We run the spares contract for a group of flat-glass works, renewed by tender each year. Their glass loading tables pick up sheets with large vacuum suction cups, and we need a new one for the existing shafts.

1. Load: at a vacuum of 0.6 bar below atmosphere, one cup carries 45 kg under a level sheet and 22 kg on a dry, upright sheet. Safety factor at least 2 level and 3 upright.
2. Landing: sheets lie up to 2 degrees out of true to the shaft, and the shafts do not swivel. The cup must still seal unaided.
3. Glass: annealed float, 4 mm and thicker, often wet or with traces of cutting oil. Suction may not stress it above 15 MPa. Nothing hard may touch it.
4. Mounting: a hollow steel shaft with an M16 x 2 male thread and an 8 mm bore, which is the only air supply. Our 24 mm lock nut and bonded seal washer go on the side away from the glass, tightened to 40 N m.
5. Room: a clear circle of 240 mm while gripping, and 55 mm from the nut's seat to the free edge.
6. Mass: at most 1.3 kg, because the arms are already near their limit.
7. Tightness: with the supply shut, on clean glass, no more than 10 % of the vacuum lost in five minutes. We accept deliveries on this test.
8. Life: 300,000 lifts indoors.
9. Service: a fitter changes a cup in ten minutes with ordinary spanners, with no loose parts beyond our nut and washer.
10. Quantity and price: 5,000 a year, at no more than 40 euros each delivered, tooling included over three years.

# The design

**What the glass and the shaft ask for**

1. **Size the seal for half the theoretical pull.** Dirt, leakage and jerks take their share, so I count on half. A level sheet weighs 45 × 9.81 = 441 N. With a factor of 2 and the halving, the cup needs 1,766 N in theory. At 0.06 N/mm² that is a sealed circle of 194 mm. A 180 mm cup, sealing at about 164 mm, gives 1,267 N; half of that is 634 N, against the 883 N needed. So the cup is 210 mm across its free lips and seals at 194 mm, for 1,770 N.

2. **Support the glass inside the seal.** If only a lip carried the sheet, 4 mm glass would span 194 mm and see 1.21 × 0.06 × 97² / 16 = 43 MPa. The limit is 15 MPa. The rubber therefore has a ribbed tread under its floor, and the lip is left to seal.

**Sealing a sheet that lies 2 degrees off**

3. **Let the lip take up the tilt.** A ball joint above the rubber would also spare the shaft its bending. But the cup is 47 mm high, and the 8 mm left under the height limit cannot hold a joint for an M16 shaft. A moving joint would also add cost. Instead, the free lip stands 8 mm beyond the tread. At 2 degrees, the far lip and the near edge of the tread differ by (105 + 88) × tan 2° = 6.7 mm, so the whole lip touches before the tread stops the travel.

4. **A thin lip that only bends.** The sealing lip is 1.9 mm thick, slopes at 44 degrees and ends in a 0.8 mm edge. Its root stands above the tread's crest, so it folds flat without being crushed, which matters over 300,000 lifts. Flat, it reaches about 217 mm across. A second lip above it shields it from knocks and stays 4 mm clear of the drawn-in sheet.

5. **The tread.** Ten spokes join three broken ring ribs, 4 mm high and 6 mm wide at the root. The innermost leaves a free span of 101 mm: 1.21 × 0.06 × 50.5² / 16 = 12 MPa in 4 mm glass. Ten air ways, 7 mm wide, lead to the centre. Their 10 × 7 × 4 = 280 mm² compares with 50 mm² in the shaft's bore.

**Carrying the pull to an M16 thread**

6. **One bonded unit.** Rubber stretched over a plate, or clamped by a second plate, could have its lip renewed. It would also add a leak path and loose parts. I bond the rubber to a metal core and accept that a worn cup is replaced whole.

7. **A die-cast core in aluminium A380.** Milling it would start from a blank of 182 × 39 mm, or 2.7 kg, to leave about 0.44 kg. At 5,000 a year and this price, a die is the better spend. On top, a five-pointed star of ten ribs joins the hub to a 118.5 mm rim. Below the rim, a 2.5 mm bell slopes out to a 182 mm flange above and just inside the lip's root. Ten webs stand under the bell, one over each spoke of the tread.

8. **An open centre.** Inside a ring wall the core is hollow. Filling that room with aluminium would add about 112 cm³, or 0.30 kg, and take the 1.15 kg of the drawn volumes past the limit. The air also needs the way through.

9. **Thread 10 mm long, right through.** The lock nut gives 40 / (0.2 × 0.016) = 12.5 kN, and the vacuum adds 1.8 kN: about 14 kN. The thread yields at π × 16 × 9.4 × 0.87 × 93 MPa = 38 kN. The nut bears on a flat some 54 mm across, where the washer seals the faces. Air can still follow the nut's own thread, so the locking patch must also seal the port's thread all round. Beside it, a cast lug takes a 17 mm spanner. Without the lug, a fitter would have to hold the cup by hand against the nut's friction, about half of the 40 N m. It rises 7 mm on the nut's side of the seat, so it takes none of the 55 mm. The nut's half twists it at 20,000 / (0.23 × 17 × 11²) = 42 MPa, against a yield of about 92 in shear. The full 40 N m would give 85, which leaves little for pores or the notch at its root, so the lug must be proved at that torque or made longer.

10. **A cone around the thread.** When vacuum squares a tilted sheet on a rigid shaft, the reaction moves an estimated 63 mm off the axis: 1,770 × 0.063 = 112 N m. The underside therefore runs from a 22 mm boss to the hub's drum as a 30-degree cone, with a 3 mm radius. I estimate 90 MPa there against a yield of 160 MPa, still to be tested.

**Rubber that stays on**

11. **Nitrile, 55 to 60 Shore A.** It stands cutting oil and water. Bonding alone is a risk, since the copper in A380 does not favour it. So the rubber also runs through ten holes in the bell and fills the cells between the webs. Under vacuum, air presses the collar and shoulder down on the bell. The floor keeps 3 mm of rubber under the flange, which with the tread holds the metal 7 mm from the glass.

**Making**

- **Core:** pressure die cast in a two-part die that parts at the flange, so it needs no slides. The pockets have 15 to 18 degrees of draft, the cells 2.5, and the lug, which stands clear between the hub and rim faces, has 1. Two turning set-ups finish the flange's edge, the ring wall's end and its 92 mm bore, the hub and rim faces, and the port. Hub face and thread are cut in one chucking to keep them square. Then it is tumbled.
- **Cup:** transfer moulded on the primed core. The mould shuts on the faced rim and ring wall, with a recess for the lug, so star and port stay clean. The groove between the lips is an undercut, formed by a split ring. At up to 20 minutes' cure, 5,000 cups take about 1,700 hours of cure, so one cavity on two shifts is enough.
- **Bought parts:** none. The port's locking patch is put on after the cure, whose heat could spoil it: a plastic lacquer that dries on the thread and clamps without gluing. There are no cables or hoses; air goes through the shaft.

**Assembly and service**

1. Gauge the thread, degrease the core and check the flange for burrs.
2. Mask the star, lug, hub and inside of the ring wall; prime the rest.
3. Set the split ring and the heated core in the mould, clamp, fill and cure.
4. Lift out the cup, draw the ring's halves, trim, and inspect both lips.
5. Leak-test every cup on a flat plate. Laser-mark "MAX 40 N m" on the hub face, outside the washer, and put the locking patch on the port's thread. Pack with no load on the lips but the cup's own weight.
6. To change a cup, slacken the lock nut, turn the cup off against the drag of its locking patch, turn on the new one, hold its core by the lug with a 17 mm spanner and tighten the nut to 40 N m with a torque wrench.

**Check against the brief**

| Need | Verdict |
|---|---|
| 45 kg level, factor 2 | To be tested. Theory gives 4.0; pull-off is estimated at about 1,720 N, or 3.9 |
| 22 kg upright, factor 3 | To be tested. 1,770 × 0.5 / 216 = 4.1 if friction on dry glass is 0.5 |
| Seal at 2 degrees | To be tested. By geometry the whole lip lands within 6.7 mm of the 8 mm |
| Glass stress 15 MPa | Met at 12 MPa in 4 mm glass once the sheet lies square on the tread. Not met, by estimate, while a tilted sheet is pulled square: the 112 N m bends the glass too, and half to either side, over a metre of width, gives 6 × 56,000 / (1,000 × 16) = 21 MPa. The tread must give more |
| Nothing hard on the glass | Met: 7 mm clear, less an estimated 0.3 mm as the tread is squeezed |
| Shaft, nut and 40 N m | Met for the nut and a straight pull: 14 kN on a thread good for 38 kN. To be tested with the 112 N m of tilt on top |
| 240 mm circle, 55 mm height | Met: about 217 mm and 47 mm |
| 1.3 kg | Met on estimate: 1.15 kg from the drawn volumes |
| 10 % in five minutes | To be tested on every cup, and once on the buyer's shaft with its nut and washer |
| 300,000 lifts | Cup to be tested. Not met for the shaft, by estimate, if every sheet lies 2 degrees off: 260 MPa either way against about 90 |
| Ten-minute change | To be tested. There is one nut and one thread, and an ordinary 17 mm spanner holds the core by its lug, but the 40 N m limit calls for a torque wrench, and the buyer must say whether the fitters have one |
| 40 euros | Not costed. The die-cast core, the one-piece bonded build and the absence of a joint serve it; die, mould, piece and freight must be priced over 15,000 cups before release |

**Weak spots**

- The shaft sees the same 112 N m. If the nut carried none of it, the thread's core would reach about 520 MPa in bending, and the 14 kN of tension adds some 150 MPa, so the shafts need high-strength steel. The buyer must confirm this. High strength alone does not stop a thread from cracking: 0 to 520 MPa is 260 either way, and by handbook values a rolled M16 thread lasts 300,000 lifts at about 90. So the tread must give more, until the shaft passes a fatigue test at the moment measured on a tilted sheet, and the glass stays within 15 MPa there; whether the 8 mm of height left is enough for that is still open.
- The usual torque for a steel M16 would overload the port. The 40 N m limit is part of the rating. A fitter with an ordinary spanner can pass it and strip the thread, so the hub face is to be marked with the limit, and the nut must be set by torque wrench. A steel bush would only shift the overload to the bored shaft.
- There is no nut on the suction side, so a slack lock nut lets the cup unscrew. That would drop the sheet, so the port's thread is to get a locking patch, to hold the cup without the nut; its drag is to be tested.
- Glass of 3 mm would see about 20 MPa, so it is outside this duty.
- The port has no screen, so splinters must be caught by the table's filter.
- The star's thick tips and the lug may be porous inside. No tool opens them.

To the buyer: the model that follows still lacks a tread that gives more, the locking patch and the torque mark. We will not release the cup until these are in, the shaft has passed its fatigue test and tilted glass keeps to its limit.

design.py (build123d, millimetres) builds the pieces and their assembly, and ends with product, the parts list, where each made piece names the folder of its shop programs. Its other words: bodies: what moves as one, the first standing still; joins: how the copies of a body hold; order: each copy with the way it comes from, and how far; show: about six seconds of the product at work; stands: false if it is held, hung or bolted down; mounted: what a wall, door or bench holds; part_of: the larger machine; limbs: a latch, tab or flap that bends as part of its piece; carries: the load of its use; yearly: how many are made in a year; spec: the ratings, loads, sizes and flows of such a product; tools: tool points with their payload.

FILE: design.py
"""Vacuum lifting cup, 210 mm: a two-lip nitrile cup vulcanised on a die-cast aluminium core with an M16 x 2 port."""

from functools import cache
from math import copysign, cos, hypot, pi, radians, sin, tan

from build123d import *


# Both pieces are drawn about the thread's axis, with the work face at z = 0.
CUP_D = 210
HEIGHT = 47  # hub face, rim and collar are level; only the lug stands above them

# Port: M16 x 2 - 6H to ISO 261, right through. It carries the load, and the host's hollow shaft draws the air by it.
# The shaft's lock nut bears on the hub face through a bonded washer: it seals the port, and stops the cup unscrewing.
# Its thread yields at 38 kN, 2.7 times the 14 kN from the lock nut's torque and the full pull together.
THREAD_D = 16
THREAD_PITCH = 2
THREAD_LENGTH = 10
THREAD_LEAD_IN = 0.3
LOCK_NUT_NM = 40  # at most

# Core: dish
HUB_D = 56
HUB_ROUND = 1.5
RIM_D = 118.5
RIM_BORE = 112
RIM_ROUND = 0.6
POCKET_DRAFT = 15
PLATE_DEPTH = 14.5  # from the hub face to the star's underside
HIDDEN_DRAFT = 4
HIDDEN_ROUND = 1.5
HOLLOW_D = 54  # the hub is a drum, open below
HOLLOW_DRAFT = 12
BOSS_D = 22  # at the thread's inner end
BOSS_SLOPE = 30  # a cone out to the drum: it bears the moment with which the vacuum squares a tilted sheet
ROOF_ROUND = 3  # cone into drum

# Core: bell. It slopes from the rim down to a flange over the lip's root. Flange, webs and ring wall end in one
# plane, the sole, and back the rubber floor.
FLANGE_D = 182
FLANGE_T = 4
FLANGE_CHAMFER = 0.6
KNEE_D = 160  # where bell and flange meet
BELL_SLOPE = 38
BELL_T = 2.5
BELL_ROUND = 3  # into rim and flange
WEBS = 10  # one over each spoke of the tread
WEB_T = 2  # at the sole
RING_T = 2.5  # at the sole
CELL_DRAFT = 2.5  # of webs and ring wall
CELL_ROUND = 1
SEAT_D = 92  # H8, bored in the ring wall: the rubber mould's spigot shuts here and keeps the port clean
SEAT_DEPTH = 5
SEAT_STEP = 0.6  # to the cast wall behind it
SEAT_LEAD_IN = 0.3

# Core: star. Each point is two ribs, with a narrow pocket between them and a wide one to either side.
POINTS = 5
CREST = ((28, 2.8), (37, 2), (57, 6.5))  # radius and depth of three places on the ribs' arch
WIDE_DEPTH = 10.5
WIDE_OFFSET = 23  # from the axis to the foot of a rib's outer flank
WIDE_ANGLE = 16  # between that flank and the point's centre line
NARROW_DEPTH = 12.5
NARROW_ANGLE = 12
NARROW_DRAFT = 18
NARROW_APEX = 51  # radius at which the feet of the two inner flanks would meet
NARROW_TIP = (42.5, 56)  # radius to the centre of the pocket's round tip, at its floor and level with the hub face
FLOOR_ROUND = 1.5
CREST_ROUND = 1
BLEND = 1.2  # ribs into hub and rim

# Core: lug. It stands in one wide pocket, beside the nut's seat, and a spanner holds the core by it.
LUG_AF = 17  # across its flats, level with the hub face
LUG_L = 11  # along them
LUG_H = 7  # above the hub face
LUG_R = 44.5  # from the axis to its middle
LUG_FOOT = 1  # sunk into the pocket's floor
LUG_DRAFT = 1
LUG_CORNER = 2
LUG_ROUND = 1  # at its top and root

# Core: holes that key the rubber, and slots that even out the casting's wall
KEY_HOLE_D = 12  # through the bell, one between each two webs
KEY_CIRCLE_D = 138
KEY_DRAFT = 4
RIB_SLOT_AT = (37, 8.8)  # one under each rib: along and across the point
RIB_SLOT_LENGTH = 11
TIP_SLOT_R = 54  # one across each tip, where two ribs meet the rim
TIP_SLOT_LENGTH = 15
SLOT_W = 4.2
SLOT_DEPTH = 5.5
SLOT_DRAFT = 8
SLOT_ROUND = 1

# Cup: outside
COLLAR_D = 136.5
COLLAR_FOOT_D = 143
COLLAR_H = 7.5
SHOULDER_D = 179
BAND_FOOT_D = 180
BAND_H = 7
EDGE_ROUND = 0.8

# Cup: lips. The lower one seals: it is 1.9 mm thick, and its root stands above the tread, so that it only bends.
# The upper one never meets the sheet: it shields the lower.
UPPER_LIP_Z = 12
LIP_EDGE = 1.3  # the upper lip's edge, and the flat on which the lower one lands
LIP_ROUND = 0.5
LOWER_LIP_EDGE = 2.6  # bevelled down to a land
LIP_LAND = 0.8
LIP_SLOPE = 44  # of its sealing face and its back
GROOVE_D = 191  # root of the groove between the lips
GROOVE_ROUND = 0.9

# Cup: underside
THROAT_ROUND = 3  # sealing face into floor
FLOOR_T = 3  # under the core's sole
FLOOR_HOLE_D = 95
STROKE = 8  # until the tread meets the sheet
TREAD_H = 4
TREAD_RINGS = (53, 69, 85)  # radii of its ring ribs
TREAD_W = 6  # at the root
TREAD_CORNER = 2
TREAD_ROUND = 0.5
TREAD_DRAFT = 5
CHANNEL_W = 7  # air ways across the ring ribs

PLATE_Z = HEIGHT - PLATE_DEPTH
BOSS_Z = HEIGHT - THREAD_LENGTH
SHOULDER_Z = HEIGHT - COLLAR_H
CEILING_Z = STROKE + TREAD_H
SOLE_Z = CEILING_Z + FLOOR_T
FLANGE_Z = SOLE_Z + FLANGE_T
HEEL_R = CUP_D / 2 - LIP_EDGE
SLOT_ANGLE = (WIDE_ANGLE + NARROW_ANGLE) / 2  # each slot runs along its rib
STAR_TURN = 90 - 180 / POINTS  # brings one point of the star to +y
ON_BASE = (Align.CENTER, Align.CENTER, Align.MIN)

# Rating. Drawn down, the lip lies flat from the sealed circle outward, and the vacuum on that circle gives 1,770 N in
# theory. Some 50 N press the cup to its tread. Wet or dry, the sheet stays on the tread up to a pull of 1,680 N and
# comes off at 1,720 N or more, 3.9 times the rated load. Over the floor's hole, 3 mm glass is stressed to 20 MPa.
VACUUM_BAR = 0.6
SEALED_D = GROOVE_D + 3  # the lip's bend takes 1.5 mm a side
HOLDING_N = round(VACUUM_BAR / 10 * pi * SEALED_D**2 / 4, -1)
RATED_KG = 45  # on a level sheet
UPRIGHT_KG = 22  # on a dry, upright sheet
GRAVITY = 9.81
SHAFT_BORE = 8  # of the host's shaft


def run(rise, angle):
    """How far a face that leans by angle moves over rise."""
    return rise * tan(radians(angle))


def outline(*corners, plane=Plane.XZ):
    """A closed sketch through corners (u, v), or (u, v, radius) where they are rounded."""
    with BuildSketch(plane) as sketch:
        Polygon(*[corner[:2] for corner in corners], align=None)
        for u, v, radius in (corner for corner in corners if len(corner) == 3):
            fillet(sketch.vertices().sort_by_distance((u, v, 0))[0], radius)
    return sketch.sketch


def fan(apex, reach, half_angle):
    """The corners of a triangle with its tip at x = apex, which opens along the x axis as far as x = reach."""
    half_w = run(reach - apex, half_angle)
    return (apex, 0), (reach, -half_w), (reach, half_w)


def bell_z(r):
    """The height of the bell's upper face at radius r."""
    return FLANGE_Z + run(KNEE_D / 2 - r, BELL_SLOPE)


@cache
def dish():
    """Hub, rim, bell and flange, solid below, with an empty trough for the star."""
    hub_r, bore_r, rim_r, flange_r = HUB_D / 2, RIM_BORE / 2, RIM_D / 2, FLANGE_D / 2
    trough = NARROW_DEPTH + 1
    lean = run(trough, POCKET_DRAFT)
    neck_r = rim_r + run(HEIGHT - bell_z(rim_r), HIDDEN_DRAFT)
    with BuildPart() as part:
        revolve(outline(
            # hub and trough
            (0, HEIGHT), (hub_r, HEIGHT, HUB_ROUND), (hub_r + lean, HEIGHT - trough), (bore_r - lean, HEIGHT - trough),
            # rim and bell
            (bore_r, HEIGHT, RIM_ROUND), (rim_r, HEIGHT), (neck_r, bell_z(neck_r), BELL_ROUND),
            (KNEE_D / 2, FLANGE_Z, BELL_ROUND),
            # flange
            (flange_r - FLANGE_CHAMFER, FLANGE_Z), (flange_r, FLANGE_Z - FLANGE_CHAMFER),
            (flange_r, SOLE_Z + FLANGE_CHAMFER), (flange_r - FLANGE_CHAMFER, SOLE_Z), (0, SOLE_Z),
        ), Axis.Z)
    return part.part


def wide_pocket():
    """The room between two points of the star, along +x."""
    floor = Plane.XY.offset(HEIGHT - WIDE_DEPTH)
    half_angle = 180 / POINTS + WIDE_ANGLE
    apex = WIDE_OFFSET / sin(radians(half_angle))
    with BuildPart() as part:
        extrude(outline(*fan(apex, RIM_D / 2, half_angle), plane=floor), WIDE_DEPTH, dir=(0, 0, 1))
        draft(part.faces().filter_by(Axis.Z, reverse=True), floor, -POCKET_DRAFT)
        fillet(part.edges().group_by(Axis.Z)[0].sort_by(SortBy.LENGTH)[:2], FLOOR_ROUND)
    return part.part


def narrow_pocket():
    """The room inside one point of the star, along +x."""
    lean = sin(radians(NARROW_ANGLE))
    inside_hub = (BOSS_D + HOLLOW_D) / 4
    with BuildPart() as part:
        for rise, tip in zip((0, NARROW_DEPTH), NARROW_TIP):
            apex = NARROW_APEX + run(rise, NARROW_DRAFT) / lean
            with BuildSketch(Plane.XY.offset(HEIGHT - NARROW_DEPTH + rise)) as sketch:
                Polygon(*fan(apex, inside_hub, NARROW_ANGLE), align=None)
                fillet(sketch.vertices().sort_by(Axis.X)[-1], (apex - tip) * lean)
        loft(ruled=True)
        fillet(part.edges().group_by(Axis.Z)[0].sort_by(Axis.X)[1:], FLOOR_ROUND)
    return part.part


def star():
    """Floors and arched ribs, as a ring that fills the trough."""
    arch = [(r, HEIGHT - depth) for r, depth in CREST]
    foot_z = PLATE_Z + 0.5
    with BuildPart() as part:
        with BuildSketch(Plane.XZ):
            with BuildLine():
                ThreePointArc(*arch)
                Polyline(arch[-1], (arch[-1][0], foot_z), (arch[0][0], foot_z), arch[0])
            make_face()
        revolve(axis=Axis.Z)
        with PolarLocations(0, POINTS):
            add(wide_pocket(), mode=Mode.SUBTRACT)
        with PolarLocations(0, POINTS, start_angle=180 / POINTS):
            add(narrow_pocket(), mode=Mode.SUBTRACT)
        crest = part.faces().filter_by(GeomType.REVOLUTION)
        fillet(crest.edges().filter_by(GeomType.BSPLINE), CREST_ROUND)
    return part.part


@cache
def starred_dish():
    """The dish with its star blended into hub and rim, still solid below."""
    def in_trough(edge):
        middle = edge @ 0.5
        return HUB_D < 2 * hypot(middle.X, middle.Y) < RIM_BORE

    with BuildPart() as part:
        add(dish())
        add(star())
        fillet(part.edges(Select.NEW).filter_by(in_trough).sort_by_distance((CUP_D, 1, HEIGHT)), BLEND)
    return part.part


def cast_ring_r(z):
    """The inner radius of the ring wall at height z, as cast."""
    return SEAT_D / 2 - SEAT_STEP - run(z - SOLE_Z - SEAT_DEPTH, CELL_DRAFT)


def hollow():
    """The room inside the ring wall and under the hub, as cast. It stays bare."""
    mouth_r, boss_r = HOLLOW_D / 2, BOSS_D / 2
    gap = mouth_r - run(BOSS_Z - PLATE_Z, HOLLOW_DRAFT) - boss_r  # from the boss's end to the drum
    rise = gap / (run(1, 90 - BOSS_SLOPE) + run(1, HOLLOW_DRAFT))  # to where cone and drum meet
    with BuildPart() as part:
        revolve(outline(
            # ring wall and plate
            (0, SOLE_Z), (cast_ring_r(SOLE_Z), SOLE_Z), (cast_ring_r(PLATE_Z), PLATE_Z, HIDDEN_ROUND),
            # drum and boss
            (mouth_r, PLATE_Z, HIDDEN_ROUND), (boss_r + run(rise, 90 - BOSS_SLOPE), BOSS_Z + rise, ROOF_ROUND),
            (boss_r, BOSS_Z, HIDDEN_ROUND), (0, BOSS_Z),
        ), Axis.Z)
        along, across = RIB_SLOT_AT
        with PolarLocations(0, POINTS, start_angle=180 / POINTS):
            with Locations(*[Location((along, side * across, PLATE_Z), -side * SLOT_ANGLE) for side in (1, -1)]):
                add(slot(RIB_SLOT_LENGTH))
    return part.part


def slot(length):
    """A cored slot, open at z = 0."""
    with BuildPart() as part:
        with BuildSketch():
            SlotOverall(length, SLOT_W)
        extrude(amount=SLOT_DEPTH, taper=SLOT_DRAFT)
        fillet(part.edges().group_by(Axis.Z)[-1], SLOT_ROUND)
    return part.part


def lug():
    """The lug for a spanner, from its sunk foot at z = 0 upward. Its flats run along x."""
    depth = WIDE_DEPTH + LUG_FOOT
    spread = 2 * run(depth, LUG_DRAFT)
    with BuildPart() as part:
        with BuildSketch():
            RectangleRounded(LUG_L + spread, LUG_AF + spread, LUG_CORNER)
        extrude(amount=depth + LUG_H, taper=LUG_DRAFT)
        fillet(part.edges().group_by(Axis.Z)[-1], LUG_ROUND)
    return part.part


def cell():
    """The room under the bell between two webs, along +x. It runs on below the sole, where its rounds run out."""
    sole, below = Plane.XY.offset(SOLE_Z), 4 * HIDDEN_ROUND
    ring_r, half_angle = SEAT_D / 2 + RING_T, 180 / WEBS
    under_z = bell_z(0) - BELL_T / cos(radians(BELL_SLOPE))  # tip of the bell's inner cone
    with BuildPart() as part:
        extrude(outline(*fan(WEB_T / 2 / sin(radians(half_angle)), CUP_D / 2, half_angle), plane=sole), HEIGHT / 2, both=True)
        draft(part.faces().filter_by(Axis.Z, reverse=True), sole, CELL_DRAFT)
        revolve(outline(
            (ring_r - run(below, CELL_DRAFT), SOLE_Z - below), (ring_r + run(PLATE_Z - SOLE_Z, CELL_DRAFT), PLATE_Z, HIDDEN_ROUND),
            (run(under_z - PLATE_Z, 90 - BELL_SLOPE), PLATE_Z, HIDDEN_ROUND),
            (run(under_z - SOLE_Z + below, 90 - BELL_SLOPE), SOLE_Z - below), plane=Plane.XZ.rotated((0, 0, 180)),
        ), Axis.Z, mode=Mode.INTERSECT)
        flanks = part.faces().filter_by(GeomType.PLANE).filter_by(Axis.Z, reverse=True)
        fillet(flanks.edges().filter_by(lambda edge: edge.center().Z > SOLE_Z - below + 1), CELL_ROUND)
    return part.part


@cache
def keys():
    """Where the rubber runs into the core: the cells, a hole into each, and the slots under the star's tips."""
    rise = PLATE_Z + BELL_T - SOLE_Z
    with BuildPart() as part:
        with PolarLocations(0, WEBS):
            add(cell())
            with Locations((KEY_CIRCLE_D / 2, 0, SOLE_Z)):
                Cone(KEY_HOLE_D / 2 + run(rise, KEY_DRAFT), KEY_HOLE_D / 2, rise, align=ON_BASE)
        add(dish(), mode=Mode.INTERSECT)
        with PolarLocations(0, POINTS, start_angle=180 / POINTS):
            with Locations(Location((TIP_SLOT_R, 0, PLATE_Z), 90)):
                add(slot(TIP_SLOT_LENGTH))
    return part.part


@cache
def make_core():
    r, lead = THREAD_D / 2, THREAD_LEAD_IN
    seat_r, seat_z = SEAT_D / 2, SOLE_Z + SEAT_DEPTH
    with BuildPart() as core:
        add(starred_dish())
        with Locations((LUG_R, 0, HEIGHT - WIDE_DEPTH - LUG_FOOT)):
            add(lug())
        floor = core.faces().filter_by(Plane.XY).sort_by_distance((LUG_R, 0, HEIGHT - WIDE_DEPTH))[0]
        fillet(floor.inner_wires()[0].edges(), LUG_ROUND)
        add(hollow(), mode=Mode.SUBTRACT)
        add(keys(), mode=Mode.SUBTRACT)
        port = outline((0, BOSS_Z), (r + lead, BOSS_Z), (r, BOSS_Z + lead), (r, HEIGHT - lead), (r + lead, HEIGHT), (0, HEIGHT))
        revolve(port, Axis.Z, mode=Mode.SUBTRACT)
        seat = outline((0, SOLE_Z), (seat_r + SEAT_LEAD_IN, SOLE_Z), (seat_r, SOLE_Z + SEAT_LEAD_IN), (seat_r, seat_z),
                       (seat_r - 1, seat_z + 1), (0, seat_z + 1))
        revolve(seat, Axis.Z, mode=Mode.SUBTRACT)
    return core.part


def tread():
    """One spoke with its three ring ribs: they stop the stroke, and carry the sheet."""
    inner, outer = TREAD_RINGS[0], TREAD_RINGS[-1]
    ceiling = Plane.XY.offset(CEILING_Z)
    half_angle = 180 / WEBS
    apex = CHANNEL_W / 2 / sin(radians(half_angle))
    reach = outer + TREAD_W
    with BuildPart() as part:
        with BuildSketch(ceiling) as ribs:
            for r in reversed(TREAD_RINGS):
                Circle(r + TREAD_W / 2)
                Circle(r - TREAD_W / 2, mode=Mode.SUBTRACT)
            Polygon(*fan(apex, reach, half_angle), align=None, mode=Mode.INTERSECT)
            with Locations(((inner + outer) / 2, 0)):
                Rectangle(outer - inner, TREAD_W)
            fillet(ribs.vertices().filter_by(lambda corner: abs(corner.Y) > 1), TREAD_CORNER)
        extrude(amount=STROKE - CEILING_Z)
        draft(part.faces().filter_by(Plane.XY, reverse=True), ceiling, -TREAD_DRAFT)
        fillet(part.edges().group_by(Axis.Z)[0], TREAD_ROUND)
        with BuildSketch(ceiling):  # a patch of the floor, to round the root into
            Circle(reach - 1)
            Circle(FLOOR_HOLE_D / 2 + 1, mode=Mode.SUBTRACT)
            Polygon(*fan(apex / 2, reach, half_angle), align=None, mode=Mode.INTERSECT)
        extrude(amount=FLOOR_T / 2)
        fillet(part.faces().filter_by(Plane.XY).sort_by(Axis.Z)[1].inner_wires()[0].edges(), TREAD_ROUND)
    return part.part


def seal_r(z):
    """The radius of the free lip's sealing face at height z."""
    return HEEL_R - run(z, 90 - LIP_SLOPE)


@cache
def cup_form():
    """All that the rubber mould encloses, cup and core together."""
    lip_r, groove_r, hole_r = CUP_D / 2, GROOVE_D / 2, FLOOR_HOLE_D / 2
    with BuildPart() as part:
        revolve(outline(
            # collar, shoulder and skirt
            (0, HEIGHT), (COLLAR_D / 2, HEIGHT, EDGE_ROUND), (COLLAR_FOOT_D / 2, SHOULDER_Z, LIP_ROUND),
            (SHOULDER_D / 2, SHOULDER_Z, EDGE_ROUND), (BAND_FOOT_D / 2, SHOULDER_Z - BAND_H, EDGE_ROUND),
            # upper lip and groove; the lip's underside is flat, so that the mould's split ring draws out
            (lip_r, UPPER_LIP_Z + LIP_EDGE), (lip_r, UPPER_LIP_Z, LIP_ROUND), (groove_r, UPPER_LIP_Z, GROOVE_ROUND),
            (groove_r, LOWER_LIP_EDGE + run(HEEL_R - groove_r, LIP_SLOPE), GROOVE_ROUND),
            # sealing lip
            (HEEL_R, LOWER_LIP_EDGE), (lip_r, LIP_LAND), (lip_r, 0), (HEEL_R, 0),
            # floor
            (seal_r(CEILING_Z), CEILING_Z, THROAT_ROUND),
            (hole_r, CEILING_Z, EDGE_ROUND), (hole_r - run(FLOOR_T, TREAD_DRAFT), SOLE_Z), (0, SOLE_Z),
        ), Axis.Z)
        with PolarLocations(0, WEBS, start_angle=180 / WEBS):
            add(tread())
    return part.part


@cache
def make_cup():
    with BuildPart() as cup:
        add(cup_form())
        add(dish(), mode=Mode.SUBTRACT)
        with Locations((0, 0, PLATE_Z)):
            Cylinder((RIM_D + RIM_BORE) / 4, PLATE_DEPTH, align=ON_BASE, mode=Mode.SUBTRACT)  # the star stays bare
        add(keys())
    return cup.part


# The cup has no driven axis: its stroke of 8 mm and its tilt of 2 degrees each way are the bending of the sealing lip.
LIP_SECTORS = 20
LIP_LAP = 0.05
LIP_BEARINGS = {f"lip {k + 1}": k * 360 / LIP_SECTORS for k in range(LIP_SECTORS)}


def lip_sector(name):
    """The lip about one bearing, below the tread. Sectors to the sides lie in bands along x, the others along y."""
    bearing = LIP_BEARINGS[name]
    middle = Vector(1, 0).rotate(Axis.Z, bearing)
    mid_r = (CUP_D + GROOVE_D) / 4
    ends = [middle.rotate(Axis.Z, side * 180 / LIP_SECTORS) * mid_r for side in (-1, 1)]
    diagonal = mid_r * sin(radians(45))
    if abs(middle.X) > abs(middle.Y):
        xs, ys = [0, copysign(CUP_D, middle.X)], [end.Y for end in ends]
    else:
        xs = [end.X if abs(end.X) < diagonal - 1 else copysign(CUP_D, end.X) for end in ends]
        ys = [copysign(diagonal, middle.Y), copysign(CUP_D, middle.Y)]
    out, root_z = middle.rotate(Axis.Z, STAR_TURN), STROKE - 0.1
    root = out * seal_r(root_z)
    box = [[min(xs) - LIP_LAP, min(ys) - LIP_LAP, -1], [max(xs) + LIP_LAP, max(ys) + LIP_LAP, root_z]]
    return {"name": name, "of": "Cup-1", "box": box,
            "at": [root.X, root.Y, root_z], "axis": [out.Y, -out.X, 0], "range": [0, LIP_SLOPE]}


def pressed(share, tilt=0):
    """The lip on a sheet that has come share of the stroke, and tilt of it further at +x and less far at -x."""
    return {name: round(LIP_SLOPE * (share + tilt * cos(radians(bearing + STAR_TURN))), 1) for name, bearing in LIP_BEARINGS.items()}


if __name__ == "__main__":
    place = Location((0, 0, 0), STAR_TURN)
    assembly = Compound(children=[
        place * make_core(),  # Core-1
        place * make_cup(),  # Cup-1
    ])

product = {
    "name": "Vacuum lifting cup, 210 mm, die-cast aluminium core, M16 x 2",
    "yearly": 5000,
    "part_of": "glass loading table",
    "pieces": {
        "Core": {"folder": "core", "material": "aluminium A380", "finish": "aluminium",
                 "threads": [{"male": False, "d": THREAD_D, "pitch": THREAD_PITCH, "from": [0, 0, HEIGHT], "to": [0, 0, BOSS_Z]}]},
        "Cup": {"folder": "cup", "material": "rubber NBR", "finish": "black rubber"},  # 55 to 60 Shore A
    },
    "bodies": {"cup": ["Core-1", "Cup-1"]},
    "stands": False, "mounted": ["Core-1"],  # at work it hangs on the host's shaft; in store it lies steady on its lip
    "joins": [["Cup-1", "Core-1", "overmould"]],  # vulcanised on the primed casting and keyed through its bell
    "limbs": [lip_sector(name) for name in LIP_BEARINGS],
    # The core stands in the mould, and the rubber enters from the pot above and is cured round it
    "order": [{"put": ["Core-1"]}, {"put": ["Cup-1"], "from": [0, 0, 1], "travel": HEIGHT}],
    "tools": [{"on": "Cup-1", "at": [0, 0, 0], "payload_kg": RATED_KG}],
    "carries": [{"on": ["Cup-1"], "newtons": round(RATED_KG * GRAVITY)}],
    "show": [
        {"move": pressed(0.5, 0.5), "seconds": 1},
        {"move": pressed(0.5, -0.5), "seconds": 1},
        {"move": pressed(1), "seconds": 1.2},
        {"move": pressed(1), "seconds": 1},
        {"move": pressed(0), "seconds": 0.8},
        {"move": pressed(1), "seconds": 0.6},
        {"move": pressed(0), "seconds": 0.6},
    ],
    "spec": {
        "size": [CUP_D, CUP_D, HEIGHT + LUG_H],
        "grams": 1150,
        "mates": [["Core-1", f"M{THREAD_D}x{THREAD_PITCH}"]],
        "tighten_newton_metres": LOCK_NUT_NM,
        "loads": [{"on": "Cup-1", "newtons": HOLDING_N, "way": [0, 0, -1]},
                  {"on": "Cup-1", "newtons": round(UPRIGHT_KG * GRAVITY), "way": [1, 0, 0]}],
        "flows": [{"of": "air", "bar": -VACUUM_BAR, "in": [0, TREAD_RINGS[-1] + TREAD_W, STROKE - 1],
                   "out": [0, 0, HEIGHT - THREAD_PITCH], "bore": SHAFT_BORE}],
    },
}
